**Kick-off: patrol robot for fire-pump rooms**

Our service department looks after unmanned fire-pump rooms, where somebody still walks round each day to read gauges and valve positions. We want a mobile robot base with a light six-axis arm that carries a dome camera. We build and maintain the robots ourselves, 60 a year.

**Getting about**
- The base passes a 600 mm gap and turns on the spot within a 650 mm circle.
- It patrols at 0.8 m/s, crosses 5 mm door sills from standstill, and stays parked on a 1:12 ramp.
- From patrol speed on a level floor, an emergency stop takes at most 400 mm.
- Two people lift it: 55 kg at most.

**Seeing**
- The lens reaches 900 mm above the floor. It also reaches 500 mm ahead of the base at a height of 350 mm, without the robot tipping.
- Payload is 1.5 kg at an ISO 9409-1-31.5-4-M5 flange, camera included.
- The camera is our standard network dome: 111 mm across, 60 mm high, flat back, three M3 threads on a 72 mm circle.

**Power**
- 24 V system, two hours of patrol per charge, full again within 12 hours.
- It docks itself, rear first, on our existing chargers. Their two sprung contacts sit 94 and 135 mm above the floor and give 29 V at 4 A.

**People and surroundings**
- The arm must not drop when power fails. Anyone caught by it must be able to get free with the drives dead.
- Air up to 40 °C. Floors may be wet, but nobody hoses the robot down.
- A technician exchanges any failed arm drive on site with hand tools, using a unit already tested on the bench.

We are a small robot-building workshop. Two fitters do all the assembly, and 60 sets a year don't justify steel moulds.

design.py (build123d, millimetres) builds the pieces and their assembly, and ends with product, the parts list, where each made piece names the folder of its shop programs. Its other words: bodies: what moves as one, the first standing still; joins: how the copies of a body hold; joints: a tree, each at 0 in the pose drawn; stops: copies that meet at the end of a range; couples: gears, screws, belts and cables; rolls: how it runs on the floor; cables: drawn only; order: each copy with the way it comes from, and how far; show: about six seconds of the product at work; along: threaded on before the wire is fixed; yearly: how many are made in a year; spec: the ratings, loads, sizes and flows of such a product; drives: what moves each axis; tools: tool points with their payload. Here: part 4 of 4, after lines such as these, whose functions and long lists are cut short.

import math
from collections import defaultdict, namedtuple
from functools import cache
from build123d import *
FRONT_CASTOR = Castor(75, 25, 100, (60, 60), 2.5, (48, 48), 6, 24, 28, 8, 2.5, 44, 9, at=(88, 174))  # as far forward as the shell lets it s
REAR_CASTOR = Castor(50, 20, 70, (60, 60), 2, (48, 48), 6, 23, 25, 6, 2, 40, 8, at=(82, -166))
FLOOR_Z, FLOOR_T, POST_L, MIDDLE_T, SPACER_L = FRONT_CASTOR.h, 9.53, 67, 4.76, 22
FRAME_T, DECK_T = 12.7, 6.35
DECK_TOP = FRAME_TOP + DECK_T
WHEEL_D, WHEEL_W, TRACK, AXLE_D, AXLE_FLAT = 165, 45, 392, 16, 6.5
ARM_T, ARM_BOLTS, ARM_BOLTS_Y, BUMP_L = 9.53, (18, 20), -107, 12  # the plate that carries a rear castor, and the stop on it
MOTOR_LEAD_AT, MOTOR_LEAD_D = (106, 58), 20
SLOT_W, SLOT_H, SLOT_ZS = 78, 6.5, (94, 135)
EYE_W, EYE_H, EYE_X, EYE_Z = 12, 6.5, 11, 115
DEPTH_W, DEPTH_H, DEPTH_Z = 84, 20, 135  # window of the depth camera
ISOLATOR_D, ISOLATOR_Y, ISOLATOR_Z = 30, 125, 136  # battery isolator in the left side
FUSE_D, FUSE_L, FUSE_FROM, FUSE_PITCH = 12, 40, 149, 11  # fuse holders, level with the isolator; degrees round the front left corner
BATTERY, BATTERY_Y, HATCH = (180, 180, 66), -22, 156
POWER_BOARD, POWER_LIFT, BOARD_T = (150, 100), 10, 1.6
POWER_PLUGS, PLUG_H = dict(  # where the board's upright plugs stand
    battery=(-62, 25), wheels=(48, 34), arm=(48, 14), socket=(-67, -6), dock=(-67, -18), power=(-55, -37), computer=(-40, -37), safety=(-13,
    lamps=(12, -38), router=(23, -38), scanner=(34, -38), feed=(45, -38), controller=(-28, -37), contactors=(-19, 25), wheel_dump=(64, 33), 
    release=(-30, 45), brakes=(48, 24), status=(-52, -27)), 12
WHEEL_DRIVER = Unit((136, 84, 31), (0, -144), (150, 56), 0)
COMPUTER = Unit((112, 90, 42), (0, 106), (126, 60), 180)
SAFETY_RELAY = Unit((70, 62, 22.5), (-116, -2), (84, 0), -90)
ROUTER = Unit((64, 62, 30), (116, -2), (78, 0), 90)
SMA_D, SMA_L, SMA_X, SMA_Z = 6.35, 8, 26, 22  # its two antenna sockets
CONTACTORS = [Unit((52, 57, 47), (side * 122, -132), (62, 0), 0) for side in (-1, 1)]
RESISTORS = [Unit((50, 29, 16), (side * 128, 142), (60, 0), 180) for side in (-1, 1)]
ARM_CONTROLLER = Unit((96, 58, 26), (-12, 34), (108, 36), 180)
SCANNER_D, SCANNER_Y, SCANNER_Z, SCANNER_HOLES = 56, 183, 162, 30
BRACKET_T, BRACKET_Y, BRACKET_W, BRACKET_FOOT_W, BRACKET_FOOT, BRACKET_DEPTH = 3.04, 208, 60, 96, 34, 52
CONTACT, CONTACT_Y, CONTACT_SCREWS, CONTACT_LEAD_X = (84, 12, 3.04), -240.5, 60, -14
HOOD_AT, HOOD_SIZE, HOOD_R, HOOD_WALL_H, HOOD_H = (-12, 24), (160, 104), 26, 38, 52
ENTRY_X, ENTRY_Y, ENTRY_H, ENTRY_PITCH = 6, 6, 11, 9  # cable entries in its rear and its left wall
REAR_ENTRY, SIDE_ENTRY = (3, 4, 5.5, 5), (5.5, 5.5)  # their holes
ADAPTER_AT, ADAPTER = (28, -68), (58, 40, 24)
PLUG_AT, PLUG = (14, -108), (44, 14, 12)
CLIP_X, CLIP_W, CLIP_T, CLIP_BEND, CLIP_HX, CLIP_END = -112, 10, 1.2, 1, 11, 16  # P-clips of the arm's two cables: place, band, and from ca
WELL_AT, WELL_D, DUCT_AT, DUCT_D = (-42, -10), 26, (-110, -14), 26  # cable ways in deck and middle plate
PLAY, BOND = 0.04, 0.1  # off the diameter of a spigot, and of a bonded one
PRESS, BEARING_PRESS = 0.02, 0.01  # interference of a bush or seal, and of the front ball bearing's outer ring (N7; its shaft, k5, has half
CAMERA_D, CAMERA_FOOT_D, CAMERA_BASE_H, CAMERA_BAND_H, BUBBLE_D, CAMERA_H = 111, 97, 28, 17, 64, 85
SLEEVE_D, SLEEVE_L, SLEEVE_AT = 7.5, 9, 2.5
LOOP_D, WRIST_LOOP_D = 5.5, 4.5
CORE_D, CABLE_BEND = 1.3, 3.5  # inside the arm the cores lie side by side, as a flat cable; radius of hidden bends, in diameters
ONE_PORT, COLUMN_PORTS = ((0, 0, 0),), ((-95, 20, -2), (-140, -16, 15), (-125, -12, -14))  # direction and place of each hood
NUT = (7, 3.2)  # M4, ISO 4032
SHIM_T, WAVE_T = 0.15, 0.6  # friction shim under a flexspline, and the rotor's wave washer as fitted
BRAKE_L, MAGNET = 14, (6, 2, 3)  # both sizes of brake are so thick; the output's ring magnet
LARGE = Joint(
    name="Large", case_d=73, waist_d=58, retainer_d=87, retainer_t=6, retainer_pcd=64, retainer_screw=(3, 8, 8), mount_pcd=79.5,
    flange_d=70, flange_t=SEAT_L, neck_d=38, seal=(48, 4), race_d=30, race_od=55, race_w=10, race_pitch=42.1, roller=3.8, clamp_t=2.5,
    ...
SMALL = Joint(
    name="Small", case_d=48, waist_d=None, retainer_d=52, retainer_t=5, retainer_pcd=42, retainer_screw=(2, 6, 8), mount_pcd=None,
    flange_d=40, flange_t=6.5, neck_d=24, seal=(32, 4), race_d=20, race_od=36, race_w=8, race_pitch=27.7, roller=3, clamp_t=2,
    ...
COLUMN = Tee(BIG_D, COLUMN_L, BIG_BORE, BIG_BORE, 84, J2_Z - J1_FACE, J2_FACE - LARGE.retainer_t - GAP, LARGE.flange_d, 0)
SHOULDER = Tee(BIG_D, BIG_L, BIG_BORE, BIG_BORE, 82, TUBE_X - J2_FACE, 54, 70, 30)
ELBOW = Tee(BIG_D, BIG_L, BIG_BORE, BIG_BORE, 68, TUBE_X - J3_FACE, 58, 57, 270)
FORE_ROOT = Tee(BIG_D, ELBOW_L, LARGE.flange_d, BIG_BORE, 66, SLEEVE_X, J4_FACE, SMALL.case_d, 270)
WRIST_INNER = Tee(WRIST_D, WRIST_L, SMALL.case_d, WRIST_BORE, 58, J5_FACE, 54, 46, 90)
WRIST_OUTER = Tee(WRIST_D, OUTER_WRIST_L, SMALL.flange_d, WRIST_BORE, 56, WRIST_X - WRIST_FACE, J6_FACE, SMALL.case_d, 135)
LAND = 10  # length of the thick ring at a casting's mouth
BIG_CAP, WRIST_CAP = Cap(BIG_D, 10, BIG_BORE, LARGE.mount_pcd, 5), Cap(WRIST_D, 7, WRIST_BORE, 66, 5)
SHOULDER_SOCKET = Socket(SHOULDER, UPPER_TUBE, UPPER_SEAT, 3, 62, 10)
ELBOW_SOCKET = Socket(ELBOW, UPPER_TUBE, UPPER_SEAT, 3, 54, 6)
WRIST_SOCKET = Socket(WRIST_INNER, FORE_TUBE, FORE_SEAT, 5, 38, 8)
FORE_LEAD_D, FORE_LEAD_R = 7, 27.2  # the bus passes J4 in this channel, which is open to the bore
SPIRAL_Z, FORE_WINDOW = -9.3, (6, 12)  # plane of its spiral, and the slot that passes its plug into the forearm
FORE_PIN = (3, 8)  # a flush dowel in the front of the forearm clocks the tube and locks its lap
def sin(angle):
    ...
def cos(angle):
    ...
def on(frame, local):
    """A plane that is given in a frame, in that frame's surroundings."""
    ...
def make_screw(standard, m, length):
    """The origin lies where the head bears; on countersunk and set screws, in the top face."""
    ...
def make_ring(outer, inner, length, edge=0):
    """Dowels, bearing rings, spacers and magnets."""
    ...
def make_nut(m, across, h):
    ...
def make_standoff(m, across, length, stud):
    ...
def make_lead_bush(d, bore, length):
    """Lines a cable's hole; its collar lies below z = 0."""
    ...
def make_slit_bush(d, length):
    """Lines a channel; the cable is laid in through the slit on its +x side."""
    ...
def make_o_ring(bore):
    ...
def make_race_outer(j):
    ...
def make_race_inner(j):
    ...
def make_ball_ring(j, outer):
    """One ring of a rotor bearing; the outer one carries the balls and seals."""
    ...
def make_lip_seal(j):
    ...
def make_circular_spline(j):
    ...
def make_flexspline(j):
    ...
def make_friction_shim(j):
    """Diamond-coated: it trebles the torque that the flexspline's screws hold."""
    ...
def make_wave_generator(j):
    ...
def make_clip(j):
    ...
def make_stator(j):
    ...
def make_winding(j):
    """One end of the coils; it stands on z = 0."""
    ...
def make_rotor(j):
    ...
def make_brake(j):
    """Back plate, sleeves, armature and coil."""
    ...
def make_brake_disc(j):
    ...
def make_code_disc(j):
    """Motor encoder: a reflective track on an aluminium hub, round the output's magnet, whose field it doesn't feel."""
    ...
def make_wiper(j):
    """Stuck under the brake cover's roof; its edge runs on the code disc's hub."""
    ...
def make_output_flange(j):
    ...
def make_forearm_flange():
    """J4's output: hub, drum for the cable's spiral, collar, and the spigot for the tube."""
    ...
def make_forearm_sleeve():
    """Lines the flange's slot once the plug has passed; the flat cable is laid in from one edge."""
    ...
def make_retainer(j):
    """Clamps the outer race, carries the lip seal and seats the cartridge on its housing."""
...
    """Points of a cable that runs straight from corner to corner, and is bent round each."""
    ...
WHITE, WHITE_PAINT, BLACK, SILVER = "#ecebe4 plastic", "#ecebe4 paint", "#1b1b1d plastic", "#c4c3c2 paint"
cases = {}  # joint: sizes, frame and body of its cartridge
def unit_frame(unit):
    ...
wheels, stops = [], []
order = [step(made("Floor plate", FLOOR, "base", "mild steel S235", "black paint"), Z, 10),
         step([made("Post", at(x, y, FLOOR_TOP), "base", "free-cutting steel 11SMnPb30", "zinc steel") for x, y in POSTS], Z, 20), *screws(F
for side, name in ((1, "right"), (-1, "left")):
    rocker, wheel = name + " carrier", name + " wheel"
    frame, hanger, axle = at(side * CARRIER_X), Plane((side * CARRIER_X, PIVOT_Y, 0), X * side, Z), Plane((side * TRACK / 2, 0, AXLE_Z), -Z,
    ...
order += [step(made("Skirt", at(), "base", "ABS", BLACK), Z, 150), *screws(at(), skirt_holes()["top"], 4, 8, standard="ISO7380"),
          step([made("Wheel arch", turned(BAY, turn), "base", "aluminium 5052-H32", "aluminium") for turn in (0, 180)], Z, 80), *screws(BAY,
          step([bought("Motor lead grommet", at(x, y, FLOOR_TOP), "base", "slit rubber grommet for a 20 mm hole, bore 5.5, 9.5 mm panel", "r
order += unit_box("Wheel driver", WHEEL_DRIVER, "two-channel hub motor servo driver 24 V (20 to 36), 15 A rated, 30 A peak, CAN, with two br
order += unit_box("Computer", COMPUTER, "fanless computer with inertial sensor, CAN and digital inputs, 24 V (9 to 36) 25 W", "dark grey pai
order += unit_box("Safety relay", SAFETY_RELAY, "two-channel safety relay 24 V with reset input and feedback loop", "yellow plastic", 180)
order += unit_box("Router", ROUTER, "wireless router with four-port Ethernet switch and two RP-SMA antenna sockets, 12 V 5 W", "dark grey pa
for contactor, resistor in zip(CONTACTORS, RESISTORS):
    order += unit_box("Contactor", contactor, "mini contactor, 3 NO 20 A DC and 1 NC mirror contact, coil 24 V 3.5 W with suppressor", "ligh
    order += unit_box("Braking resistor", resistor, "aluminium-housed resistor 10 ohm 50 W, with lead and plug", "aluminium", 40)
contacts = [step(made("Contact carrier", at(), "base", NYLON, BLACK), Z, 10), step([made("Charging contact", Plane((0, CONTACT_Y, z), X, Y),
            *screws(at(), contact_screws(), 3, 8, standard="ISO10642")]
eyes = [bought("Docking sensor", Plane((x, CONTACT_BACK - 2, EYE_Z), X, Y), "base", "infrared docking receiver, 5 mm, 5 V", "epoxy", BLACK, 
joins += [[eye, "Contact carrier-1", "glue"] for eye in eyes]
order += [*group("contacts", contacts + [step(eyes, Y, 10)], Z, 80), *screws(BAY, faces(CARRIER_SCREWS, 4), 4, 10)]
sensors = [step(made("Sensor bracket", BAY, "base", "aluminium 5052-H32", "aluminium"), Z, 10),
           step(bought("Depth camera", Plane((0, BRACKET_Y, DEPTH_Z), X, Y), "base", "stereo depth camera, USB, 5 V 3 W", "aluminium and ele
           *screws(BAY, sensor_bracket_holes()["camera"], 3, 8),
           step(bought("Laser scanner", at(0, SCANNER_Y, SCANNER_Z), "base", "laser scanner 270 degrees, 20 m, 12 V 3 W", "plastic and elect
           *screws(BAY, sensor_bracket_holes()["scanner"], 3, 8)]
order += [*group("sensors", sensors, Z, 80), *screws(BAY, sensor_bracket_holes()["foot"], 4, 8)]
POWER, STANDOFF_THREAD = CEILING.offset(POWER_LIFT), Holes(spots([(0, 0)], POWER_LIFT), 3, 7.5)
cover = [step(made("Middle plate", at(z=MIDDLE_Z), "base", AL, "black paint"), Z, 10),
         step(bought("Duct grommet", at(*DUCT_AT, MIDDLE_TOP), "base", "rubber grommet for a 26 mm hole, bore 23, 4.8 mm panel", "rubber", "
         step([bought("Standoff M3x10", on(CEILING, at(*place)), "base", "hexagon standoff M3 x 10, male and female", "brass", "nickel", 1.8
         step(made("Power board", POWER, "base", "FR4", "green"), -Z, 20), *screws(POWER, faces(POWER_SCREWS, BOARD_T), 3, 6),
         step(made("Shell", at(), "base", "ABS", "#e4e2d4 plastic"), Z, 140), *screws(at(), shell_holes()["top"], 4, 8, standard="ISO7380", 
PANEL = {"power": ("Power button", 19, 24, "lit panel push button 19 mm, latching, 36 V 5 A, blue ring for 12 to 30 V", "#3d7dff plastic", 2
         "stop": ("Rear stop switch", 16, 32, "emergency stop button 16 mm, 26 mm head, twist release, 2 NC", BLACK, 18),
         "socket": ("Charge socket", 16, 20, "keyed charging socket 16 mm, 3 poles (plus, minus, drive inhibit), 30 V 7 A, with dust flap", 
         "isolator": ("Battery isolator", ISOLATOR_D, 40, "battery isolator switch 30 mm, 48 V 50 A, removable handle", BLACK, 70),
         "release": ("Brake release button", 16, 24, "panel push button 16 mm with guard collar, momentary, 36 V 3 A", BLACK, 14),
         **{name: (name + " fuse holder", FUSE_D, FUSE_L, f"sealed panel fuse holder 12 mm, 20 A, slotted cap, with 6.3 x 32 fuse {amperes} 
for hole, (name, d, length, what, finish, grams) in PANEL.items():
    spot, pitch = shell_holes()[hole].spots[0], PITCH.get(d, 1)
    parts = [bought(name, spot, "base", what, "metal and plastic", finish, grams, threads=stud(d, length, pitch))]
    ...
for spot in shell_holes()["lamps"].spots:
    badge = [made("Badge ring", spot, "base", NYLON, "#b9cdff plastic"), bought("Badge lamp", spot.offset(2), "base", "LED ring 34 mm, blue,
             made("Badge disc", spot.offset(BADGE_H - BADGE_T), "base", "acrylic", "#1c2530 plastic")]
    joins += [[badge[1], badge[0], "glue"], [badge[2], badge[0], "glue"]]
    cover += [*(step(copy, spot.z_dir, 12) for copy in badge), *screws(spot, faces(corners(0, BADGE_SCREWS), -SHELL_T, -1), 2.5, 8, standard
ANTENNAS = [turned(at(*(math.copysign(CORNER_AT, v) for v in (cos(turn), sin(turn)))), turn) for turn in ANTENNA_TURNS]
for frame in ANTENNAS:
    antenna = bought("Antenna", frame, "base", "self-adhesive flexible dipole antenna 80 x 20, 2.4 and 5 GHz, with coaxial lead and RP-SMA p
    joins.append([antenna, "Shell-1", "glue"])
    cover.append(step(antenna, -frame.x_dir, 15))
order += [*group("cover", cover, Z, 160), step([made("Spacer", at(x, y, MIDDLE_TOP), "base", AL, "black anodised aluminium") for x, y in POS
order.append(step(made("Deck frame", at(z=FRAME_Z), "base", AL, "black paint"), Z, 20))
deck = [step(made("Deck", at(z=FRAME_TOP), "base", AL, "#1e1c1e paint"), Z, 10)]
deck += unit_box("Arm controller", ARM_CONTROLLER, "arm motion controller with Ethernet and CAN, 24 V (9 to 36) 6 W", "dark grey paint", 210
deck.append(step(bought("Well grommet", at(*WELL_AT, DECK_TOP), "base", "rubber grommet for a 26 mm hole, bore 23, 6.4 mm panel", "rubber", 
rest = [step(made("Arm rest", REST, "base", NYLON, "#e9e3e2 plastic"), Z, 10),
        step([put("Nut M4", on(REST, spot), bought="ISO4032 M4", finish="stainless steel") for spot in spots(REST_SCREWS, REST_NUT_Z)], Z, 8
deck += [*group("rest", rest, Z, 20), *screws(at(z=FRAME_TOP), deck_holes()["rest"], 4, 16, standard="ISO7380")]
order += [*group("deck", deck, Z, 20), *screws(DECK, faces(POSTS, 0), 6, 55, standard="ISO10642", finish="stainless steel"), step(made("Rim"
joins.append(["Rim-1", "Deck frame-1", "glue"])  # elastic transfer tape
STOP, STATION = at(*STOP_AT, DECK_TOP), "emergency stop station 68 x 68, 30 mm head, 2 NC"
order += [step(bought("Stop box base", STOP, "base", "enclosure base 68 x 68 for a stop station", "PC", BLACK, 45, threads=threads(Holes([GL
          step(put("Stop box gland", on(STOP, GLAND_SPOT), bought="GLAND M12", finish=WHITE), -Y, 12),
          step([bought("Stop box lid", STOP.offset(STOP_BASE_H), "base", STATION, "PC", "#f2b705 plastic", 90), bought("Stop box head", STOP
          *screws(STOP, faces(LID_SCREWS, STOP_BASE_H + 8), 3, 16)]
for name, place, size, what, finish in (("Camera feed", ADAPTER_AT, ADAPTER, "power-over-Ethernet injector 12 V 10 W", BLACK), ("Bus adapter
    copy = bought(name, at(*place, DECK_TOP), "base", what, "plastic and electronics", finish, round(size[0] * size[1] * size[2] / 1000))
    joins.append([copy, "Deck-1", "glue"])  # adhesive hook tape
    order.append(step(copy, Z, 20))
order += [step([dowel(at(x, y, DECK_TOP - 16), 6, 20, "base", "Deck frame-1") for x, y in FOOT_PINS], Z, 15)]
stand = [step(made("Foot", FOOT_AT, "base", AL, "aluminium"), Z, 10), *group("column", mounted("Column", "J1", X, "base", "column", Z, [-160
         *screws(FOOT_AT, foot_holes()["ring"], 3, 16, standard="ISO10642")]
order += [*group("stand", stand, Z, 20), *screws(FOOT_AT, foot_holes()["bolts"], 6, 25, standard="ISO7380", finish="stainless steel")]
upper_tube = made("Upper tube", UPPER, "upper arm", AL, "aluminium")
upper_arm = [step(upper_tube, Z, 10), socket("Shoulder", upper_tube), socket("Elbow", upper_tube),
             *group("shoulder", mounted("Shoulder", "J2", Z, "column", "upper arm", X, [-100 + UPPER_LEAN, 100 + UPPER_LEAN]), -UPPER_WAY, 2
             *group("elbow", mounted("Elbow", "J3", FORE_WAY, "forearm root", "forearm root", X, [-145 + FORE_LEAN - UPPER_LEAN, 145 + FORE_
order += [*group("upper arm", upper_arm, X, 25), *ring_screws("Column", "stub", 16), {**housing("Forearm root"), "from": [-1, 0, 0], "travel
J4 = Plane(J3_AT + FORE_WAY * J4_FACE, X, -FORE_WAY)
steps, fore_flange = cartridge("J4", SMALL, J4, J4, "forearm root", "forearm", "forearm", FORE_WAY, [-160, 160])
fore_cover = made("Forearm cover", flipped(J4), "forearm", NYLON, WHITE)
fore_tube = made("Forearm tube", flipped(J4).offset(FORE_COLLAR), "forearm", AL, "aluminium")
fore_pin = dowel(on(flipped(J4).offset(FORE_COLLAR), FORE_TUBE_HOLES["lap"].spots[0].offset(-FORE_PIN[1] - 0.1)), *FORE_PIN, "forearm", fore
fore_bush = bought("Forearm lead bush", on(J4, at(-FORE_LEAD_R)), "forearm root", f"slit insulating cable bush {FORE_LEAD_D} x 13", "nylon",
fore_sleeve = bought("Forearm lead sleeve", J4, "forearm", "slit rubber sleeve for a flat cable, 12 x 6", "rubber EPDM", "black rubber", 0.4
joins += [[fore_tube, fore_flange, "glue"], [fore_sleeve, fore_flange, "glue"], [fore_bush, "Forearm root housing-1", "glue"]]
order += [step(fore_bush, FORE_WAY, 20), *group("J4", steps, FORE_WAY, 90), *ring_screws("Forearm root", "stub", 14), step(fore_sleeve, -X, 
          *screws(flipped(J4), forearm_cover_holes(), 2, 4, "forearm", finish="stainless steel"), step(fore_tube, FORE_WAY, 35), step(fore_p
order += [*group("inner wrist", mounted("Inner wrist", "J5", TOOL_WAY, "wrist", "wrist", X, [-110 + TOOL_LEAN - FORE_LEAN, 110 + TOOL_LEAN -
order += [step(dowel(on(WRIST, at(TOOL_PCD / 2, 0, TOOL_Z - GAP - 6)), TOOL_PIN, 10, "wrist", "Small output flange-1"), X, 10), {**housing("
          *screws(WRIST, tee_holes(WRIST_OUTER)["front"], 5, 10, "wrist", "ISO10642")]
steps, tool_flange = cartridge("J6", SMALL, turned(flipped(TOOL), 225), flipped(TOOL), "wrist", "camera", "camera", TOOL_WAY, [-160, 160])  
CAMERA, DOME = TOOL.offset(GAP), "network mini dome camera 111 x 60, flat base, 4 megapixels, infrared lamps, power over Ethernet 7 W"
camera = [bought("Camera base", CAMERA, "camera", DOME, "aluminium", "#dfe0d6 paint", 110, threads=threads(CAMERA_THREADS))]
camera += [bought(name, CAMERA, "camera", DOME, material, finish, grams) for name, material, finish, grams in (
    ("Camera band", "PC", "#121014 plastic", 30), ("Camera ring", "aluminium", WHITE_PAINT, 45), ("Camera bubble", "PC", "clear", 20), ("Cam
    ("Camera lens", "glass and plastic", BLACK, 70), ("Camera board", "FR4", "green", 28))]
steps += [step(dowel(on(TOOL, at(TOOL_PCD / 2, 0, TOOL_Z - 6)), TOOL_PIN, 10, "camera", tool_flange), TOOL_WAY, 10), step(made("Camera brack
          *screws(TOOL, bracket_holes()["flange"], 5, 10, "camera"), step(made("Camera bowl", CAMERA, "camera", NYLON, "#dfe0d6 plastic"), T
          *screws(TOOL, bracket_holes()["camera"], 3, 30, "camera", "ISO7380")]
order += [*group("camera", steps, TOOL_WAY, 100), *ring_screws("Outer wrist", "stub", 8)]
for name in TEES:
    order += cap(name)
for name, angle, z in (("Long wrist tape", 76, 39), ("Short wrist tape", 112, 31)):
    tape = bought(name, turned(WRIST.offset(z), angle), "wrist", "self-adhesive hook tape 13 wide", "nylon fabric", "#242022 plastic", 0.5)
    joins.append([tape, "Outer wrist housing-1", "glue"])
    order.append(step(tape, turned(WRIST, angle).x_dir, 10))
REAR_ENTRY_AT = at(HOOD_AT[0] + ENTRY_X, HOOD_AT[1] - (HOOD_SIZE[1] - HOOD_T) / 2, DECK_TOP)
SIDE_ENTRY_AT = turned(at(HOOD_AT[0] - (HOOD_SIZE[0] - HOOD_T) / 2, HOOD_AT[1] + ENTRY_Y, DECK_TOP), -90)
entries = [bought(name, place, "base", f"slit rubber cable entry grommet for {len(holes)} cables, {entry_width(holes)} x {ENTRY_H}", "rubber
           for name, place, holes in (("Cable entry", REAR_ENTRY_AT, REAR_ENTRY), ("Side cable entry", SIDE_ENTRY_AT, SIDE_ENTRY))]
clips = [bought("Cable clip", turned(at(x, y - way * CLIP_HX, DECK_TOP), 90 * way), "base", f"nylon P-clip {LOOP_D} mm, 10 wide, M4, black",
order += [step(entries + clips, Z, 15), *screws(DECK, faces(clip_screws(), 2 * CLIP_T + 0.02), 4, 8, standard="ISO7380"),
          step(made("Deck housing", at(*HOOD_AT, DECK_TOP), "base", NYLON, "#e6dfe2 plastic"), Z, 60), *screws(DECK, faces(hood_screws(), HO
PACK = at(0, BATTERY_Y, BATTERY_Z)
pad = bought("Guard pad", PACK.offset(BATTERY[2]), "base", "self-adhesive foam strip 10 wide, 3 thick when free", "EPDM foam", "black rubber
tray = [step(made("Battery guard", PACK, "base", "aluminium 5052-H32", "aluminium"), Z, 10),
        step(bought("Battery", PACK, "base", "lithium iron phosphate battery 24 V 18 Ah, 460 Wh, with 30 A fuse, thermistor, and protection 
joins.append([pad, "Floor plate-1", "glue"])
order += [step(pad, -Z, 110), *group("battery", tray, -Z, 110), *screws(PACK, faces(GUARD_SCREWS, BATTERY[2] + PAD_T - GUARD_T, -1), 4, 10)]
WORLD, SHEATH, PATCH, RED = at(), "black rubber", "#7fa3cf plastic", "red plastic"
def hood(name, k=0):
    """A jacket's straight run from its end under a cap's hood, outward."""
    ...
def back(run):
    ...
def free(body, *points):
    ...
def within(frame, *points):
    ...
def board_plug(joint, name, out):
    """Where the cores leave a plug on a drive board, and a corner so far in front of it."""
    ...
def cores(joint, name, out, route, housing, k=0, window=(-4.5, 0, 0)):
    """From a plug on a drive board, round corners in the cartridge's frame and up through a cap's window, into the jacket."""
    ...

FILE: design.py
# Motor and brake are plugged on the bench, on top of the board, before the cartridge goes into its housing
for joint, (j, case, body) in cases.items():
    r, rim = j.lead_r, j.brake_d / 2
    if j is LARGE:
        phases = *board_plug(joint, "motor", 8.5), *within(case, (0, -28, j.roof - 1.5), (0, -r, j.back + 3))
        coil = *board_plug(joint, "brake", 2), *within(case, (-2.5, -28, 94.5), (-1, -27.5, j.roof - 0.5), (-2, -rim, j.back + 4))
        for end in ("in", "out"):  # the release core leaves the bus for a socket of its own
            if (joint, end) != ("J3", "in"):
                cable(0.8, WHITE, free(body, *laid(0.8, *board_plug(joint, "release_" + end, 7), *board_plug(joint, "bus_" + end, 3.5)[::-1])))
    else:
        phases = *board_plug(joint, "motor", 5), *within(case, (0, -24, 70.5), (0, -r, 65), (0, -r, j.back + 3))
        coil = *board_plug(joint, "brake", 3.5), *within(case, (-5.5, -23, 72), (-3, -20, j.back + 8), (-3, 0.3 - rim, j.back + 8))
    cable(j.lead_d - 1, RED, (body, case, [(0, -r, j.coil1), (0, -r, j.back + 3)]))  # three phases
    cable(1.2, RED, free(body, *laid(1.2, *phases)))
    cable(0.8, "blue plastic", free(body, *laid(0.8, *coil)))

# Loops over J2, J3 and J5; each carries 24 V and CAN from one drive board to the next, the first also the brakes' release.
cable(LOOP_D, SHEATH, hood("Column"), free("column", (18, 113, 403), (23, 91, 396), (40, 72, 383)),
      free("upper arm", (69, 55, 372), (108, 50, 370), (143, 61, 373), (161, 86, 373), (164, 112, 362)), back(hood("Shoulder")))
cable(LOOP_D, SHEATH, hood("Elbow"), free("upper arm", (152, -12, 601), (135, -37, 584), (103, -51, 571)), free("forearm root", (50, -53, 570), (-5, -50, 584), (-38, -36, 613), (-54, -11, 630)),
      back(hood("Forearm root")))
cable(WRIST_LOOP_D, SHEATH, hood("Inner wrist"), free("forearm", (-42, 124, 912), (-30, 110, 912), (-4, 103, 903), (24, 96, 889)), free("wrist", (55, 91, 876), (90, 90, 867), (118, 103, 868), (130, 127, 878)),
      back(hood("Outer wrist")))
cores("J1", "bus_out", 4, [(30.5, 0.5, 101.5), (22, 2.5, 136)], "Column")
cores("J1", "bus_in", 4, [(-8.5, 4, 105.5), (-8.5, 12.5, 127.5)], "Column", 1)
cores("J1", "controller", 2, [(11, 9.5, 96), (-6, -8, 134.5)], "Column", 2)
cores("J2", "bus_in", 6.5, [], "Shoulder")
cores("J3", "bus_in", 6.5, [], "Elbow")
cores("J4", "bus_out", 5.5, [(24.5, -2, 86), (17.5, -4, 89.5), (-28, -9, 78.5)], "Forearm root")
cores("J5", "bus_in", 6, [(-24, 10.5, 80), (-19, 11, 80.5), (-6, 4, 82)], "Inner wrist")
cores("J6", "bus_in", 5.5, [(-22, 28, 53.5)], "Outer wrist")
# Through the upper tube, and through the forearm with a spiral that takes J4's turn
# The spiral has 3 turns as drawn, 3.9 when it is tight on its drum and 2.3 when it lies against the cover.
PAST_BOARD = LARGE.can_d / 2 + 1
ends = [(*board_plug(joint, "bus_out", PAST_BOARD - 25), *within(cases[joint][1], (PAST_BOARD, 0, LARGE.back))) for joint in ("J2", "J3")]
cable(CORE_D, RED, free("upper arm", *laid(CORE_D, *ends[0], *within(TEES["Shoulder"][1], (51.5, 15.5, 51.5)), *within(TEES["Elbow"][1], (70.5, -14, 45.5), (22, -27.5, 56), (4.5, -32.5, 67)), *ends[1][::-1])))
SPIRAL = [((27.5 - a / 99) * cos(215 + a), (27.5 - a / 99) * sin(215 + a), SPIRAL_Z) for a in range(0, 1000, 45)]
cable(CORE_D, RED, free("forearm root", *laid(CORE_D, *board_plug("J4", "bus_in", FORE_LEAD_R - 20), *within(J4, (-FORE_LEAD_R, 0, SPIRAL_Z), (-FORE_LEAD_R, -5.5, SPIRAL_Z))), *within(J4, *SPIRAL[:8])),
      free("forearm", *within(J4, *SPIRAL[8:]), *laid(CORE_D, *within(J4, (-15.2, 6, SPIRAL_Z), (-16.5, 0, SPIRAL_Z), (0, 0, SPIRAL_Z)),
           *within(TEES["Inner wrist"][1], (65, 0, WRIST_INNER.stub_z), (17, 24.5, 63), (1, 25.5, 76.5)), *board_plug("J5", "bus_out", 2.5)[::-1])))

# The camera's own leads hang outside the arm, and the spare length slides out of its loose tie as the arm reaches.
LEAD_OUT = laid(5, (CAMERA_LEAD_X, 0, CAMERA_BASE_H), (CAMERA_LEAD_X, 0, 9), (-CAMERA_D / 2 - 2, 0, 9))
COUPLER, GRIP = Plane((-32, 70, 697), X, (0, sin(13), cos(13))), [(-31, 103, 860), (-35, 98, 842)]
order.append(step(bought("Network coupler", COUPLER, "forearm", "watertight network coupler 19 x 52", "nylon", WHITE, 9), -X, 30))
cable(5, WHITE, ("camera", CAMERA, LEAD_OUT), free("forearm", (3, 144, 950), (-5, 116, 914), *GRIP, (-35, 88, 782), COUPLER.offset(52).origin))
cable(9, WHITE, free("forearm", *GRIP))
JACK = [(56, 111, 910), (33, 108, 891), (18, 106, 879)]  # back and mouth of its socket, and the end of the socket's cap
cable(3.5, SHEATH, ("camera", CAMERA, LEAD_OUT), free("wrist", (14, 151, 956), (24, 132, 944), (48, 119, 938), (62, 113, 925), Axis(JACK[0], Vector(JACK[1]) - JACK[0])))  # spare 12 V lead
cable(8, SHEATH, free("wrist", *JACK[:2]))
cable(9, "#d5222d plastic", free("wrist", *JACK[1:]))
TIE, BUNDLE_TURN = Vector(-35, -72, 259), 18
TAG = [TIE + (4, -2, 22), TIE + (6, 0, 48)]
BUNDLE = [(reach * sin(a), width * sin(2 * a), lift + 12 * sin(a) + 2.5 * cos(a)) for reach, width, lift in ((88, 34, -3), (76, 22, 4), (82, 28, 8), (68, 20, -1), (72, 25, 11)) for a in range(30, 390, 30)]
DROOP = [(-23 - 15 * cos(a), -85 - 13 * sin(a), 244 - 8 * sin(a)) for a in range(0, 181, 30)] + [(-9, -68, 254)]  # a bight that hangs out of the bundle
HANK = [(51 - a / 120 + 5 * cos(a), -112 + a / 90 + 14 * cos(a), 244 + 15 * sin(a)) for a in range(-90, 600, 30)]  # two more turns beside the feed
cable(4, PATCH, free("forearm", COUPLER.origin), free("forearm root", (-38, 70, 668), (-30, 74, 630), (-22, 63, 585)), free("base", (-20, 26, 532), (-20, -11, 426), (-24, -48, 330), (-35, -65, 262), *DROOP),
      ("base", turned(at(*TIE), BUNDLE_TURN), BUNDLE),
      free("base", (-71, -49, 261), (-125, -13, 248), (-144, -22, 234), (-130, -54, 226), (-122, -140, 226), (-104, -193, 225), (-77, -216, 225), (-42, -214, 225), (-10, -200, 230), (35, -188, 230), (56, -165, 230),
           (47, -135, 235), *HANK, (49, -107, 225), (74, -91, 230), (73, -76, 234), *(Axis((ADAPTER_AT[0] + ADAPTER[0] / 2 + s, ADAPTER_AT[1], DECK_TOP + ADAPTER[2] / 2), -X) for s in (1, -6))))
cable(2.5, WHITE, free("base", *(TIE + (a / 90, 13 * cos(a), 3 - 13 * sin(a)) for a in range(-135, 226, 45)), *TAG, TIE + (-4, 6, 70)))  # the bundle's tie
cable(8, WHITE, free("base", *TAG))


# ---------------------------------------------------------------- cables on the deck
def plug(name, drop, aside=0):
    """Where a cable meets a plug of the power board, and a corner so far below it."""
    x, y = POWER_PLUGS[name]
    return within(POWER, *((x + aside, y, BOARD_T + PLUG_H + s) for s in (0, drop)))


def socket_of(unit, x, out):
    """Where a cable meets a box's socket, and a corner so far in front of the box."""
    return within(unit_frame(unit), *((x, unit.size[1] / 2 + s, unit.size[2] / 2) for s in (-6, out)))


def entering(frame, holes, k, inward, out=4):
    """A point in front of a hole of a cable entry, and a corner so far behind it."""
    return within(on(frame, entry_spots(holes)[k]), (0, 0, out), (0, 0, -inward))


def downward(well, duct):
    """Corners over and under the well in the deck, and over and under the duct in the middle plate; each is given from its hole's middle."""
    return [(WELL_AT[0] + x, WELL_AT[1] + y, z) for x, y, z in well] + [(DUCT_AT[0] + x, DUCT_AT[1] + y, z) for x, y, z in duct]


def wire(d, finish, first, route, last, before=()):
    """A hidden cable between two ends, after a run that lies in view."""
    cable(d, finish, free("base", *before, *laid(d, *first, *route, *last[::-1])))


# Supply and bus of the arm. The clips hold them fast, and all the slack for J1's turn lies in view: 0.4 m from each clip to its hood.
SLACK = [[(-151, 24, 226), (-180, 22, 227), (-201, 18, 241), (-200, 12, 266), (-168, 10, 313), (-126, 45, 360)],
         [(-143, 38, 226), (-176, 50, 226), (-205, 65, 229), (-220, 86, 240), (-208, 110, 257), (-162, 122, 292), (-112, 111, 337)]]
RISING = [[(-78, 88, 394), (-46, 138, 404)], [(-68, 98, 380), (-36, 106, 402)]]
INWARD = [laid(LOOP_D, *entering(SIDE_ENTRY_AT, SIDE_ENTRY, 1, 17), (-64, 16, 258), *downward([(-1, -1, 245), (-8, 8, 203)], [(1, 6, 187), (-6, -3, 171)]), (-101, -27, 149), *plug("arm", 28)[::-1]),
          laid(LOOP_D, *entering(SIDE_ENTRY_AT, SIDE_ENTRY, 0, 19), (-57, -17, 243), *socket_of(ARM_CONTROLLER, 0, 18)[::-1])]
for k, (y, slack, rising, inward) in enumerate(zip((-1, 1), SLACK, RISING, INWARD), 1):
    clipped = Axis((CLIP_X, HOOD_AT[1] + ENTRY_Y + y * ENTRY_PITCH / 2, DECK_TOP + CLIP_T + LOOP_D / 2), -X)
    cable(LOOP_D, SHEATH, back(free("base", *inward)), free("base", clipped, *slack), free("column", *rising), back(hood("Column", k)))
GLAND = on(STOP, GLAND_SPOT)
wire(LOOP_D, SHEATH, entering(REAR_ENTRY_AT, REAR_ENTRY, 2, 31), downward([(-2, 0, 228), (-5, -8, 195)], [(6, -9, 189), (0, 17, 164)]) + [(-25, -1, 142), (-39, -18, 100)], socket_of(SAFETY_RELAY, 12, 14),
     [GLAND.offset(-16).origin, Axis(GLAND.offset(24).origin, -Y), (-168, -178, 229), (-119, -218, 226), (-64, -242, 225), (10, -244, 225), (60, -222, 226), (92, -165, 226), (96, -89, 226),
      (80, -53, 229), (57, -50, 251), (25, -72, 265), (0, -68, 253), (-6, -53, 234)])  # stop box
wire(5, SHEATH, entering(REAR_ENTRY_AT, REAR_ENTRY, 3, 9), [], socket_of(ARM_CONTROLLER, -24, 2),
     [*(Axis((PLUG_AT[0] - PLUG[0] / 2 + s, PLUG_AT[1], DECK_TOP + PLUG[2] / 2), -X) for s in (6, -1)), (-30, -120, 226), (-42, -153, 225), (-39, -195, 226), (9, -206, 225), (52, -180, 226), (74, -120, 226), (66, -48, 231), (72, 0, 232), (80, 40, 244),
      (55, 56, 279), (21, 70, 282), (-30, 84, 272), (-78, 84, 240), (-102, 40, 234), (-102, -30, 229), (-56, -53, 226), (-17, -50, 227), (2, -43, 227)])  # service lead
FEED = ADAPTER_AT[0] - ADAPTER[0] / 2 + 6
wire(4, SHEATH, [(FEED, ADAPTER_AT[1] + 3, 234), (-16, ADAPTER_AT[1] + 3, 234)], [*entering(REAR_ENTRY_AT, REAR_ENTRY, 1, 18, 7),
     *downward([(-1, 1, 244), (-4, -12, 203)], [(7, -7, 193), (-4, -9, 171)]), (-90, -43, 125), (10, -20, 129)], socket_of(ROUTER, -12, 24))  # camera's network
wire(3, SHEATH, [(FEED, ADAPTER_AT[1] - 4, 234), (-19, ADAPTER_AT[1] - 4, 234)], [*entering(REAR_ENTRY_AT, REAR_ENTRY, 0, 18, 5),
     *downward([(-5, -9, 240), (-9, -2, 211)], [(-8, -2, 186), (-12, 1, 156)]), (-102, -10, 140)], plug("feed", 15))  # 12 V for the camera feed
wire(4, PATCH, socket_of(ARM_CONTROLLER, 20, 20), downward([(2, -1, 205)], [(-1, 7, 196), (-5, 8, 170)]) + [(-72, 5, 137)], socket_of(COMPUTER, 38, 29))  # arm controller's network
wire(3, RED, socket_of(ARM_CONTROLLER, 28, 8), downward([(-3, 4, 205)], [(9, 3, 186), (4, 4, 152)]), plug("controller", 17))  # and its 24 V

# ---------------------------------------------------------------- cables under the shell
TAILS = {hole: shell_holes()[hole].spots[0].offset(-entry[2]) for hole, entry in PANEL.items()}


def tail(hole, out, aside=0):
    return within(TAILS[hole], (0, aside, 0), (0, aside, -out))


def pack(pole, up, place=BATTERY_SOCKET):
    return within(PACK, *((place[0] + 3.6 * pole, place[1], BATTERY[2] + s) for s in (-8, up)))


def soldered(name, drop):
    """Where a fuse holder's lead meets the power board, and a corner so far below it."""
    return within(POWER, *((*along_fuse_holes(name, 0.5), BOARD_T + s) for s in (0, drop)))


# Each of the battery's three leads has a spare loop, so that the tray can be let down 170 mm to unplug it.
wire(5, RED, pack(1, 11), [(7, 8, 116), (19, 45, 106), (-60, 58, 152), (-109, 81, 151)], tail("isolator", 10, 6))
wire(5, RED, tail("isolator", 13, -6), [(-152, 95, 131), (-102, 40, 140), (-64, -35, 129)], plug("battery", 12, 3.6))
wire(5, SHEATH, pack(-1, 17), [(31, -31, 105), (38, -74, 107), (-39, -86, 107)], plug("battery", 44, -3.6))
wire(3, PATCH, pack(0, 15, BATTERY_DATA), [(-31, -13, 105), (48, -48, 112), (50, 22, 109)], socket_of(COMPUTER, -18, 28))  # charge, current and temperature, by CAN
for name, d, out, route, drop in (("Wheel", 5.5, 6, [(-132, 90, 155), (-63, -2, 128), (-46, -29, 132)], 14), ("Arm", 4.5, 4, [(-94, 63, 163), (-86, 42, 152)], 23),
                                  ("Logic", 4, 8, [(-92, 73, 143), (-51, 9, 127)], 14), ("Charge", 4, 4, [(-75, 81, 158), (-21, 15, 153)], 16)):
    wire(d, RED, tail(name, out), route, soldered(name, drop))
wire(3, SHEATH, tail("release", 4), [(-175, -107, 139), (-69, -69, 151)], plug("release", 15))
wire(1.2, WHITE, plug("brakes", 5), [], plug("arm", 5))  # the release core of the first column cable
wire(2.5, SHEATH, plug("status", 8), [(-26, 12, 141)], socket_of(COMPUTER, -5.5, 7))  # docked, and plugged in
wire(2, WHITE, within(TAILS["socket"], (5, 0, 0), (5, 0, -5)), [(27, -110, 144)], socket_of(WHEEL_DRIVER, 24, 13))  # drive inhibit
for frame, side, inward, route, out in zip(ANTENNAS, (1, -1), (11, 7), ([(132, 121, 138), (92, 64, 141)], [(-133, -162, 161), (30, -80, 151), (68, -42, 137)]), (12, 6)):  # coaxial
    wire(1.8, SHEATH, within(frame, *(ANTENNA_FEED - X * s for s in (1.3, inward))), route, within(unit_frame(ROUTER), *((side * SMA_X, ROUTER.size[1] / 2 + SMA_L + s, SMA_Z) for s in (0, out))))
wire(5, RED, plug("contactors", 17, -3), [(-67, -54, 121)], socket_of(CONTACTORS[0], 12, 17))
wire(5, RED, socket_of(CONTACTORS[0], -15, 19), [(-115, -72, 146), (122, -74, 141)], socket_of(CONTACTORS[1], 15, 17))
wire(5, RED, socket_of(CONTACTORS[1], -12, 20), [(24, -49, 112)], plug("contactors", 14, 3))
wire(3, SHEATH, socket_of(SAFETY_RELAY, 6, 22), [(-59, -25, 118)], socket_of(CONTACTORS[0], -8, 13))  # coil and mirror contact of each contactor
wire(3, SHEATH, socket_of(SAFETY_RELAY, -7, 34), [(110, -64, 131)], socket_of(CONTACTORS[1], 8, 12))
wire(6, RED, plug("wheels", 23), [], socket_of(WHEEL_DRIVER, 0, 41))
for side, name in ((1, "right"), (-1, "left")):
    x, y = MOTOR_LEAD_AT
    lead = laid(5, (side * (TRACK / 2 - 8), 0, AXLE_Z), (side * 99, 0, AXLE_Z), (side * x, y, AXLE_Z), (side * x, y, 136), (side * 61, 15, 116), (side * 46, -23, 116), *socket_of(WHEEL_DRIVER, side * 48, 34)[::-1])
    cable(5, SHEATH, free(name + " carrier", *lead[:4]), free("base", *lead[4:]))

for unit, name, side in zip(RESISTORS, ("arm_dump", "wheel_dump"), (-1, 1)):
    wire(3, WHITE, socket_of(unit, 0, 12), [(side * 74, 41, 124)], plug(name, 17))
wire(3, PATCH, socket_of(WHEEL_DRIVER, -24, 23), [(-16, -19, 118)], socket_of(COMPUTER, 8, 24))  # CAN
wire(4, RED, plug("computer", 11), [], socket_of(COMPUTER, 32, 34))
wire(3, RED, plug("router", 14), [], socket_of(ROUTER, 15, 37))
wire(4, PATCH, socket_of(ROUTER, 9, 45), [], socket_of(COMPUTER, -32, 37))
wire(3, RED, plug("safety", 9), [], socket_of(SAFETY_RELAY, -12, 46))
wire(2.5, SHEATH, socket_of(SAFETY_RELAY, -17, 46), [], socket_of(COMPUTER, 16, 27))  # reset and state
wire(3, SHEATH, [(SCANNER_D / 2, SCANNER_Y, 168), (40, SCANNER_Y, 168)], [(75, 95, 138), (39, 23, 136)], plug("scanner", 9))
wire(3, PATCH, [(-SCANNER_D / 2, SCANNER_Y, 168), (-43, SCANNER_Y, 168)], [(-36, 29, 150)], socket_of(COMPUTER, 12, 33))
wire(3, SHEATH, [(45, BRACKET_Y + 12, DEPTH_Z), (56, BRACKET_Y + 12, DEPTH_Z)], [(107, 98, 134), (55, 26, 131)], socket_of(COMPUTER, -40, 30))  # depth camera
wire(3.5, SHEATH, tail("power", 6), [(-41, -136, 152), (-48, -65, 138)], plug("power", 19))
wire(3.5, SHEATH, tail("socket", 7), [(-3, -126, 148), (-60, -28, 130)], plug("socket", 11))
wire(3.5, SHEATH, tail("stop", 6), [(-7, -117, 151), (-39, -42, 124)], socket_of(SAFETY_RELAY, 17, 12))
wire(3, SHEATH, [(0, CONTACT_BACK + 1.6, SLOT_ZS[0]), (0, CONTACT_BACK + 1.6, 101)], [(0, -213, 140), (-36, -136, 148), (-73, -48, 134)], plug("dock", 15, 2))  # soldered on
wire(3, RED, [(CONTACT_LEAD_X, CONTACT_BACK, SLOT_ZS[1]), (CONTACT_LEAD_X, -231, SLOT_ZS[1])], [(-30, -182, 143), (-63, -104, 143), (-74, -40, 129)], plug("dock", 12, -2))
for x in (-EYE_X, EYE_X):
    wire(1.5, SHEATH, [(x, CONTACT_BACK + 5, EYE_Z), (x, -226, EYE_Z)], [(x, -204, 138), (x, -185, 148), (x, -99, 142)], socket_of(COMPUTER, -12 - x / 4, 23))
for side, spot in zip((1, -1), shell_holes()["lamps"].spots):
    for s, finish in ((1, RED), (-1, SHEATH)):
        wire(1.4, finish, within(spot, (13 * s, 0, 4.4), (0.9 * s, 0, 4.4), (0.9 * s, 0, -12)), [(side * 215, 99, 147 + s), (side * 186, 113 + s, 151 + s), (side * 84, 61 + s, 136 + s)],
             plug("lamps", 6 + s, 1.25 * s))


def copies(name, shape):
    return [place * shape for place in places[name]]


if __name__ == "__main__":
    assembly = Compound(children=[
        *copies("Floor plate", make_floor_plate()),  # Floor plate
        *copies("Post", make_post()),  # Post
        *copies("Countersunk screw M6x20", make_screw("ISO10642", 6, 20)),  # Countersunk screw M6x20
        *copies("Rocker fork", make_rocker_fork()),  # Rocker fork
        *copies("Wheel carrier", make_wheel_carrier()),  # Wheel carrier
        *copies("Dowel 6x16", make_ring(6, 0, 16, 0.4)),  # Dowel 6x16
        *copies("Guide bush", make_bush()),  # Guide bush
        *copies("Pivot screw", make_pivot_screw()),  # Pivot screw
        *copies("Hub motor stator", make_hub_stator()),  # Hub motor stator
        *copies("Hub motor rotor", make_hub_rotor()),  # Hub motor rotor
        *copies("Tyre", make_tyre()),  # Tyre
        *copies("Hub brake", make_hub_brake()),  # Hub brake
        *copies("Hub brake disc", make_hub_brake_disc()),  # Hub brake disc
        *copies("Castor arm", make_castor_arm()),  # Castor arm
        *copies("Bump stop", make_standoff(6, 10, BUMP_L, 9)),  # Bump stop
        *copies("Set screw M6x10", make_screw("ISO4026", 6, 10)),  # Set screw M6x10
        *copies("Castor plate", make_castor_plate(REAR_CASTOR)),  # Castor plate
        *copies("Castor fork", make_castor_fork(REAR_CASTOR)),  # Castor fork
        *copies("Castor wheel", make_castor_wheel(REAR_CASTOR)),  # Castor wheel
        *copies("Button screw M6x10", make_screw("ISO7380", 6, 10)),  # Button screw M6x10
        *copies("Cap screw M6x20", make_screw("ISO4762", 6, 20)),  # Cap screw M6x20
        *copies("Front castor plate", make_castor_plate(FRONT_CASTOR)),  # Front castor plate
        *copies("Front castor fork", make_castor_fork(FRONT_CASTOR)),  # Front castor fork
        *copies("Front castor wheel", make_castor_wheel(FRONT_CASTOR)),  # Front castor wheel
        *copies("Skirt", make_skirt()),  # Skirt
        *copies("Button screw M4x8", make_screw("ISO7380", 4, 8)),  # Button screw M4x8
        *copies("Wheel arch", make_wheel_arch()),  # Wheel arch
        *copies("Cap screw M4x8", make_screw("ISO4762", 4, 8)),  # Cap screw M4x8
        *copies("Motor lead grommet", make_grommet(MOTOR_LEAD_D, 5.5, FLOOR_T)),  # Motor lead grommet
        *copies("Wheel driver", make_unit(WHEEL_DRIVER, 12)),  # Wheel driver
        *copies("Computer", make_unit(COMPUTER, 10)),  # Computer
        *copies("Safety relay", make_unit(SAFETY_RELAY)),  # Safety relay
        *copies("Router", make_router()),  # Router
        *copies("Contactor", make_unit(CONTACTORS[0])),  # Contactor
        *copies("Braking resistor", make_unit(RESISTORS[0], 6)),  # Braking resistor
        *copies("Contact carrier", make_contact_carrier()),  # Contact carrier
        *copies("Charging contact", make_contact()),  # Charging contact
        *copies("Countersunk screw M3x8", make_screw("ISO10642", 3, 8)),  # Countersunk screw M3x8
        *copies("Docking sensor", make_ring(5, 0, 7, 0.5)),  # Docking sensor
        *copies("Cap screw M4x10", make_screw("ISO4762", 4, 10)),  # Cap screw M4x10
        *copies("Sensor bracket", make_sensor_bracket()),  # Sensor bracket
        *copies("Depth camera", make_depth_camera()),  # Depth camera
        *copies("Cap screw M3x8", make_screw("ISO4762", 3, 8)),  # Cap screw M3x8
        *copies("Laser scanner", make_scanner()),  # Laser scanner
        *copies("Middle plate", make_middle_plate()),  # Middle plate
        *copies("Duct grommet", make_grommet(DUCT_D, 23, MIDDLE_T)),  # Duct grommet
        *copies("Standoff M3x10", make_standoff(3, 5.5, POWER_LIFT, 6)),  # Standoff M3x10
        *copies("Power board", make_power_board()),  # Power board
        *copies("Cap screw M3x6", make_screw("ISO4762", 3, 6)),  # Cap screw M3x6
        *copies("Shell", make_shell()),  # Shell
        *copies("Button screw M4x8 stainless", make_screw("ISO7380", 4, 8)),  # Button screw M4x8 stainless
        *copies("Power button", make_panel_part(19, 24, 22, 2)),  # Power button
        *copies("Panel nut M19", make_panel_nut(19)),  # Panel nut M19
        *copies("Rear stop switch", make_panel_part(16, 32, 20, 2)),  # Rear stop switch
        *copies("Rear stop head", make_mushroom(26, 14, 15)),  # Rear stop head
        *copies("Panel nut M16", make_panel_nut(16)),  # Panel nut M16
        *copies("Charge socket", make_charge_socket()),  # Charge socket
        *copies("Battery isolator", make_isolator()),  # Battery isolator
        *copies("Panel nut M30", make_panel_nut(ISOLATOR_D)),  # Panel nut M30
        *copies("Brake release button", make_release_button()),  # Brake release button
        *copies("Wheel fuse holder", make_fuse_holder()),  # Wheel fuse holder
        *copies("Arm fuse holder", make_fuse_holder()),  # Arm fuse holder
        *copies("Logic fuse holder", make_fuse_holder()),  # Logic fuse holder
        *copies("Charge fuse holder", make_fuse_holder()),  # Charge fuse holder
        *copies("Panel nut M12", make_panel_nut(FUSE_D)),  # Panel nut M12
        *copies("Antenna", make_antenna()),  # Antenna
        *copies("Badge ring", make_badge_ring()),  # Badge ring
        *copies("Badge lamp", make_ring(34, 24, 1.6)),  # Badge lamp
        *copies("Badge disc", make_badge_disc()),  # Badge disc
        *copies("Tapping screw M2.5x8", make_screw("TAPPING", 2.5, 8)),  # Tapping screw M2.5x8
        *copies("Spacer", make_spacer()),  # Spacer
        *copies("Deck frame", make_deck_frame()),  # Deck frame
        *copies("Deck", make_deck()),  # Deck
        *copies("Arm controller", make_unit(ARM_CONTROLLER, 8)),  # Arm controller
        *copies("Well grommet", make_grommet(WELL_D, 23, DECK_T)),  # Well grommet
        *copies("Arm rest", make_arm_rest()),  # Arm rest
        *copies("Nut M4", make_nut(4, *NUT)),  # Nut M4
        *copies("Button screw M4x16", make_screw("ISO7380", 4, 16)),  # Button screw M4x16
        *copies("Countersunk screw M6x55 stainless", make_screw("ISO10642", 6, 55)),  # Countersunk screw M6x55 stainless
        *copies("Rim", make_rim()),  # Rim
        *copies("Stop box base", make_stop_base()),  # Stop box base
        *copies("Stop box gland", make_gland()),  # Stop box gland
        *copies("Stop box lid", make_stop_lid()),  # Stop box lid
        *copies("Stop box head", make_mushroom(30, 24, 18)),  # Stop box head
        *copies("Cap screw M3x16", make_screw("ISO4762", 3, 16)),  # Cap screw M3x16
        *copies("Camera feed", make_device(ADAPTER)),  # Camera feed
        *copies("Bus adapter", make_device(PLUG)),  # Bus adapter
        *copies("Dowel 6x20", make_ring(6, 0, 20, 0.4)),  # Dowel 6x20
        *copies("Foot", make_foot()),  # Foot
        *copies("Column housing", make_tee(COLUMN)),  # Column housing
        *copies("Large gear case", make_gear_case(LARGE)),  # Large gear case
        *copies("Large outer race", make_race_outer(LARGE)),  # Large outer race
        *copies("Large inner race", make_race_inner(LARGE)),  # Large inner race
        *copies("Large retainer", make_retainer(LARGE)),  # Large retainer
        *copies("Large lip seal", make_lip_seal(LARGE)),  # Large lip seal
        *copies("Large output flange", make_output_flange(LARGE)),  # Large output flange
        *copies("Large tail rod", make_tail_rod(LARGE)),  # Large tail rod
        *copies("Dowel 3x10", make_ring(3, 0, 10, 0.3)),  # Dowel 3x10
        *copies("Large clamp disc", make_clamp_disc(LARGE)),  # Large clamp disc
        *copies("Large friction shim", make_friction_shim(LARGE)),  # Large friction shim
        *copies("Large flexspline", make_flexspline(LARGE)),  # Large flexspline
        *copies("Large cup washer", make_cup_washer(LARGE)),  # Large cup washer
        *copies("Large circular spline", make_circular_spline(LARGE)),  # Large circular spline
        *copies("Large wave generator", make_wave_generator(LARGE)),  # Large wave generator
        *copies("Large shaft clip", make_clip(LARGE)),  # Large shaft clip
        *copies("Large motor flange", make_motor_flange(LARGE)),  # Large motor flange
        *copies("Large rotor shaft", make_rotor_shaft(LARGE)),  # Large rotor shaft
        *copies("Large rotor", make_rotor(LARGE)),  # Large rotor
        *copies("Large bearing outer ring", make_ball_ring(LARGE, True)),  # Large bearing outer ring
        *copies("Large bearing inner ring", make_ball_ring(LARGE, False)),  # Large bearing inner ring
        *copies("Large wave washer", make_ring(LARGE.ball[1] - 0.2, LARGE.ball[1] - 3.2, WAVE_T)),  # Large wave washer
        *copies("Large rod sleeve", make_ring(LARGE.shaft_bore - PLAY, LARGE.rod_d + 0.08, 3)),  # Large rod sleeve
        *copies("Large motor can", make_motor_can(LARGE)),  # Large motor can
        *copies("Large lead bush", make_lead_bush(LARGE.lead_d, LARGE.lead_d - 0.9, LARGE.back - LARGE.rear)),  # Large lead bush
        *copies("Large stator", make_stator(LARGE)),  # Large stator
        *copies("Large winding", make_winding(LARGE)),  # Large winding
        *copies("Large brake", make_brake(LARGE)),  # Large brake
        *copies("Large brake disc", make_brake_disc(LARGE)),  # Large brake disc
        *copies("Large encoder ring", make_code_disc(LARGE)),  # Large encoder ring
        *copies("Large encoder magnet", make_ring(MAGNET[0], MAGNET[1] + PLAY, MAGNET[2])),  # Large encoder magnet
        *copies("Large brake cover", make_large_brake_cover()),  # Large brake cover
        *copies("Large dust wiper", make_wiper(LARGE)),  # Large dust wiper
        *copies("Large drive board", make_drive_board(LARGE)),  # Large drive board
        *copies("Cap screw M3x20", make_screw("ISO4762", 3, 20)),  # Cap screw M3x20
        *copies("Cap screw M2.5x8", make_screw("ISO4762", 2.5, 8)),  # Cap screw M2.5x8
        *copies("Cap screw M2.5x16", make_screw("ISO4762", 2.5, 16)),  # Cap screw M2.5x16
        *copies("Cap screw M2.5x25", make_screw("ISO4762", 2.5, 25)),  # Cap screw M2.5x25
        *copies("Countersunk screw M3x16", make_screw("ISO10642", 3, 16)),  # Countersunk screw M3x16
        *copies("Button screw M6x25 stainless", make_screw("ISO7380", 6, 25)),  # Button screw M6x25 stainless
        *copies("Upper tube", make_upper_tube()),  # Upper tube
        *copies("Shoulder socket", make_socket(SHOULDER_SOCKET)),  # Shoulder socket
        *copies("Elbow socket", make_socket(ELBOW_SOCKET)),  # Elbow socket
        *copies("Shoulder housing", make_tee(SHOULDER)),  # Shoulder housing
        *copies("Countersunk screw M3x20", make_screw("ISO10642", 3, 20)),  # Countersunk screw M3x20
        *copies("Elbow housing", make_tee(ELBOW)),  # Elbow housing
        *copies("Countersunk screw M3x12", make_screw("ISO10642", 3, 12)),  # Countersunk screw M3x12
        *copies("Forearm root housing", make_tee(FORE_ROOT)),  # Forearm root housing
        *copies("Small gear case", make_gear_case(SMALL)),  # Small gear case
        *copies("Small outer race", make_race_outer(SMALL)),  # Small outer race
        *copies("Small inner race", make_race_inner(SMALL)),  # Small inner race
        *copies("Small retainer", make_retainer(SMALL)),  # Small retainer
        *copies("Small lip seal", make_lip_seal(SMALL)),  # Small lip seal
        *copies("Forearm flange", make_forearm_flange()),  # Forearm flange
        *copies("Small tail rod", make_tail_rod(SMALL)),  # Small tail rod
        *copies("Dowel 2x6", make_ring(2, 0, 6, 0.2)),  # Dowel 2x6
        *copies("Small clamp disc", make_clamp_disc(SMALL)),  # Small clamp disc
        *copies("Small friction shim", make_friction_shim(SMALL)),  # Small friction shim
        *copies("Small flexspline", make_flexspline(SMALL)),  # Small flexspline
        *copies("Small cup washer", make_cup_washer(SMALL)),  # Small cup washer
        *copies("Small circular spline", make_circular_spline(SMALL)),  # Small circular spline
        *copies("Small wave generator", make_wave_generator(SMALL)),  # Small wave generator
        *copies("Small shaft clip", make_clip(SMALL)),  # Small shaft clip
        *copies("Small motor flange", make_motor_flange(SMALL)),  # Small motor flange
        *copies("Small rotor shaft", make_rotor_shaft(SMALL)),  # Small rotor shaft
        *copies("Small rotor", make_rotor(SMALL)),  # Small rotor
        *copies("Small bearing outer ring", make_ball_ring(SMALL, True)),  # Small bearing outer ring
        *copies("Small bearing inner ring", make_ball_ring(SMALL, False)),  # Small bearing inner ring
        *copies("Small wave washer", make_ring(SMALL.ball[1] - 0.2, SMALL.ball[1] - 3.2, WAVE_T)),  # Small wave washer
        *copies("Small rod sleeve", make_ring(SMALL.shaft_bore - PLAY, SMALL.rod_d + 0.08, 3)),  # Small rod sleeve
        *copies("Small motor can", make_motor_can(SMALL)),  # Small motor can
        *copies("Small lead bush", make_lead_bush(SMALL.lead_d, SMALL.lead_d - 0.9, SMALL.back - SMALL.rear)),  # Small lead bush
        *copies("Small stator", make_stator(SMALL)),  # Small stator
        *copies("Small winding", make_winding(SMALL)),  # Small winding
        *copies("Small brake", make_brake(SMALL)),  # Small brake
        *copies("Small brake disc", make_brake_disc(SMALL)),  # Small brake disc
        *copies("Small encoder ring", make_code_disc(SMALL)),  # Small encoder ring
        *copies("Small encoder magnet", make_ring(MAGNET[0], MAGNET[1] + PLAY, MAGNET[2])),  # Small encoder magnet
        *copies("Small brake cover", make_small_brake_cover()),  # Small brake cover
        *copies("Small dust wiper", make_wiper(SMALL)),  # Small dust wiper
        *copies("Small drive board", make_drive_board(SMALL)),  # Small drive board
        *copies("Cap screw M2x6", make_screw("ISO4762", 2, 6)),  # Cap screw M2x6
        *copies("Cap screw M2x12", make_screw("ISO4762", 2, 12)),  # Cap screw M2x12
        *copies("Cap screw M2.5x12", make_screw("ISO4762", 2.5, 12)),  # Cap screw M2.5x12
        *copies("Cap screw M2x30", make_screw("ISO4762", 2, 30)),  # Cap screw M2x30
        *copies("Cap screw M2x16", make_screw("ISO4762", 2, 16)),  # Cap screw M2x16
        *copies("Cap screw M2x25", make_screw("ISO4762", 2, 25)),  # Cap screw M2x25
        *copies("Forearm cover", make_forearm_cover()),  # Forearm cover
        *copies("Forearm tube", make_forearm_tube()),  # Forearm tube
        *copies("Dowel 3x8", make_ring(FORE_PIN[0], 0, FORE_PIN[1], 0.3)),  # Dowel 3x8
        *copies("Forearm lead sleeve", make_forearm_sleeve()),  # Forearm lead sleeve
        *copies("Forearm lead bush", make_slit_bush(FORE_LEAD_D, LAND + 3)),  # Forearm lead bush
        *copies("Countersunk screw M3x14", make_screw("ISO10642", 3, 14)),  # Countersunk screw M3x14
        *copies("Cap screw M2x4 stainless", make_screw("ISO4762", 2, 4)),  # Cap screw M2x4 stainless
        *copies("Inner wrist socket", make_socket(WRIST_SOCKET)),  # Inner wrist socket
        *copies("Inner wrist housing", make_tee(WRIST_INNER)),  # Inner wrist housing
        *copies("Small output flange", make_output_flange(SMALL)),  # Small output flange
        *copies("Countersunk screw M3x18", make_screw("ISO10642", 3, 18)),  # Countersunk screw M3x18
        *copies("Dowel 5x10", make_ring(5, 0, 10, 0.4)),  # Dowel 5x10
        *copies("Outer wrist housing", make_tee(WRIST_OUTER)),  # Outer wrist housing
        *copies("Countersunk screw M5x10", make_screw("ISO10642", 5, 10)),  # Countersunk screw M5x10
        *copies("Camera base", make_camera_base()),  # Camera base
        *copies("Camera band", make_camera_band()),  # Camera band
        *copies("Camera ring", make_camera_ring()),  # Camera ring

        *copies("Camera bubble", make_dome(BUBBLE_D, BAND_TOP)),  # Camera bubble
        *copies("Camera liner", make_dome(BUBBLE_D - 4, CAMERA_BOARD + BOARD_T, 20)),  # Camera liner
        *copies("Camera lens", make_camera_lens()),  # Camera lens
        *copies("Camera board", make_camera_board()),  # Camera board
        *copies("Camera bracket", make_camera_bracket()),  # Camera bracket
        *copies("Cap screw M5x10", make_screw("ISO4762", 5, 10)),  # Cap screw M5x10
        *copies("Camera bowl", make_camera_bowl()),  # Camera bowl
        *copies("Button screw M3x30", make_screw("ISO7380", 3, 30)),  # Button screw M3x30
        *copies("Column cap", make_cap(BIG_CAP, COLUMN_PORTS)),  # Column cap
        *copies("Large cap seal", make_o_ring(groove_d(BIG_CAP))),  # Large cap seal
        *copies("Cap screw M2.5x8 stainless", make_screw("ISO4762", 2.5, 8)),  # Cap screw M2.5x8 stainless
        *copies("Large port sleeve", make_ring(SLEEVE_D + PRESS, LOOP_D, SLEEVE_L)),  # Large port sleeve
        *copies("Port hood", make_port_hood()),  # Port hood
        *copies("Tapping screw M2.2x9.5", make_screw("TAPPING", 2.2, 9.5)),  # Tapping screw M2.2x9.5
        *copies("Large cap", make_cap(BIG_CAP, ONE_PORT)),  # Large cap
        *copies("Wrist cap", make_cap(WRIST_CAP, ONE_PORT)),  # Wrist cap
        *copies("Wrist cap seal", make_o_ring(groove_d(WRIST_CAP))),  # Wrist cap seal
        *copies("Wrist port sleeve", make_ring(SLEEVE_D + PRESS, WRIST_LOOP_D, SLEEVE_L)),  # Wrist port sleeve
        *copies("Long wrist tape", make_wrist_tape(62, 0)),  # Long wrist tape
        *copies("Short wrist tape", make_wrist_tape(50, -28)),  # Short wrist tape
        *copies("Cable entry", make_cable_entry(REAR_ENTRY)),  # Cable entry
        *copies("Side cable entry", make_cable_entry(SIDE_ENTRY)),  # Side cable entry
        *copies("Cable clip", make_p_clip()),  # Cable clip
        *copies("Deck housing", make_deck_housing()),  # Deck housing
        *copies("Guard pad", make_guard_pad()),  # Guard pad
        *copies("Battery guard", make_battery_guard()),  # Battery guard
        *copies("Battery", make_battery()),  # Battery
        *copies("Network coupler", make_coupler()),  # Network coupler
    ])

product = {
    "name": "Inspection robot with six-axis arm and dome camera",
    "yearly": 60,
    "pieces": pieces,
    "bodies": dict(bodies),
    "joins": joins,
    "joints": joints,
    "stops": stops,
    "couples": couples,
    "drives": drives,
    "tools": [{"on": "Camera bracket-1", "at": list(TOOL.offset(TOOL_Z).origin), "payload_kg": 1}],  # 1.5 kg with the camera that is drawn
    "rolls": {"along": [0, 1, 0], "wheels": wheels},
    # Rails. Battery 24 V (22 to 28.5 V) with its 30 A fuse -> isolator -> power board; the four other fuses are changed in the shell's left side:
    #   wheels    24 V, 15 A fuse -> both contactors -> soft start -> wheel driver -> each hub motor (three phases, Hall encoder and brake, through its axle)
    #   arm       24 V, 7.5 A fuse -> both contactors -> soft start -> first column cable -> drive boards of J1 to J6 in a chain (loops and tubes)
    #   logic     24 V, 5 A fuse, through the power button -> its ring, computer, arm controller and both converters, which all take 30 V
    #   stop      24 V 0.5 A, regulated -> safety relay and the contactors' coils (0.4 A)
    #   release   24 V, 1.5 A self-resetting fuse -> release button -> a core of the arm's bus -> the brakes of J1 to J3 (0.72 A)
    #   12 V      3 A -> router with its two antennas, laser scanner, badge lamps, camera feed; the camera has its supply and network through the blue lead
    #   5 V       from the computer -> depth camera, docking sensors
    #   charge    29 V 4 A, 5 A fuse, from the socket or the dock contacts through diodes -> the battery
    # The battery reports charge, current and temperature to the computer by CAN, and the power board tells it whether dock or socket is live.
    # The charger's plug bridges the socket's third pole to minus, which inhibits the wheel driver.
    # Each drive board has the bridge for its motor (J1 to J3: 5.5 A, 8 A peak; J4 to J6: 1.9 A, 3.5 A peak), a switch for its brake's coil,
    # a magnetic encoder for the output and an optical one for the motor. CAN reaches J1's board from the arm controller by the second
    # column cable, and runs on with the supply; a solder jumper on J6's board ends the bus.
    # Each drive rail has a chopper that burns what the motors feed back in a 10 ohm resistor, from 30.9 V on.
    # Both stop buttons lie in series on two channels of the safety relay. Each channel drops one contactor, and their mirror contacts lie in
    # its feedback loop. The choppers then empty both rails, the spring brakes of wheels and arm fall in, and the computer stays on to pass the reset.
    # While the release button is held, J1 to J3 move by hand with drives and controllers dead, on the charger if the battery is flat; the other hand
    # carries the arm. The wrist's brakes slip at 6 N m.
    "cables": cables,
    "order": order,
    "show": [
        {"move": {"roll": 350, "J2": 35, "J3": -45, "J5": 15}, "seconds": 1.5},
        {"move": {"J1": 50, "J2": -55, "J3": 35, "J5": -35}, "seconds": 1.5},
        {"move": {"J4": 80, "J6": -90}, "seconds": 1},
        {"move": {"J1": -45, "J2": -20, "J3": 45, "J4": -60, "J5": -60, "J6": 90}, "seconds": 1.5},
        {"move": {"J1": 0, "J2": 0, "J3": 0, "J4": 0, "J5": 0, "J6": 0}, "seconds": 1.5},
        {"move": {"roll": 0}, "seconds": 1.5},  # the wheels turn only with the arm drawn in
    ],
    "spec": {"grams": 49000, "volts": 24,
             "loads": [{"joint": drive["joint"], "newton_metres": drive["peak"]} for drive in drives if drive["joint"] in ("J2", "J5")]},
}
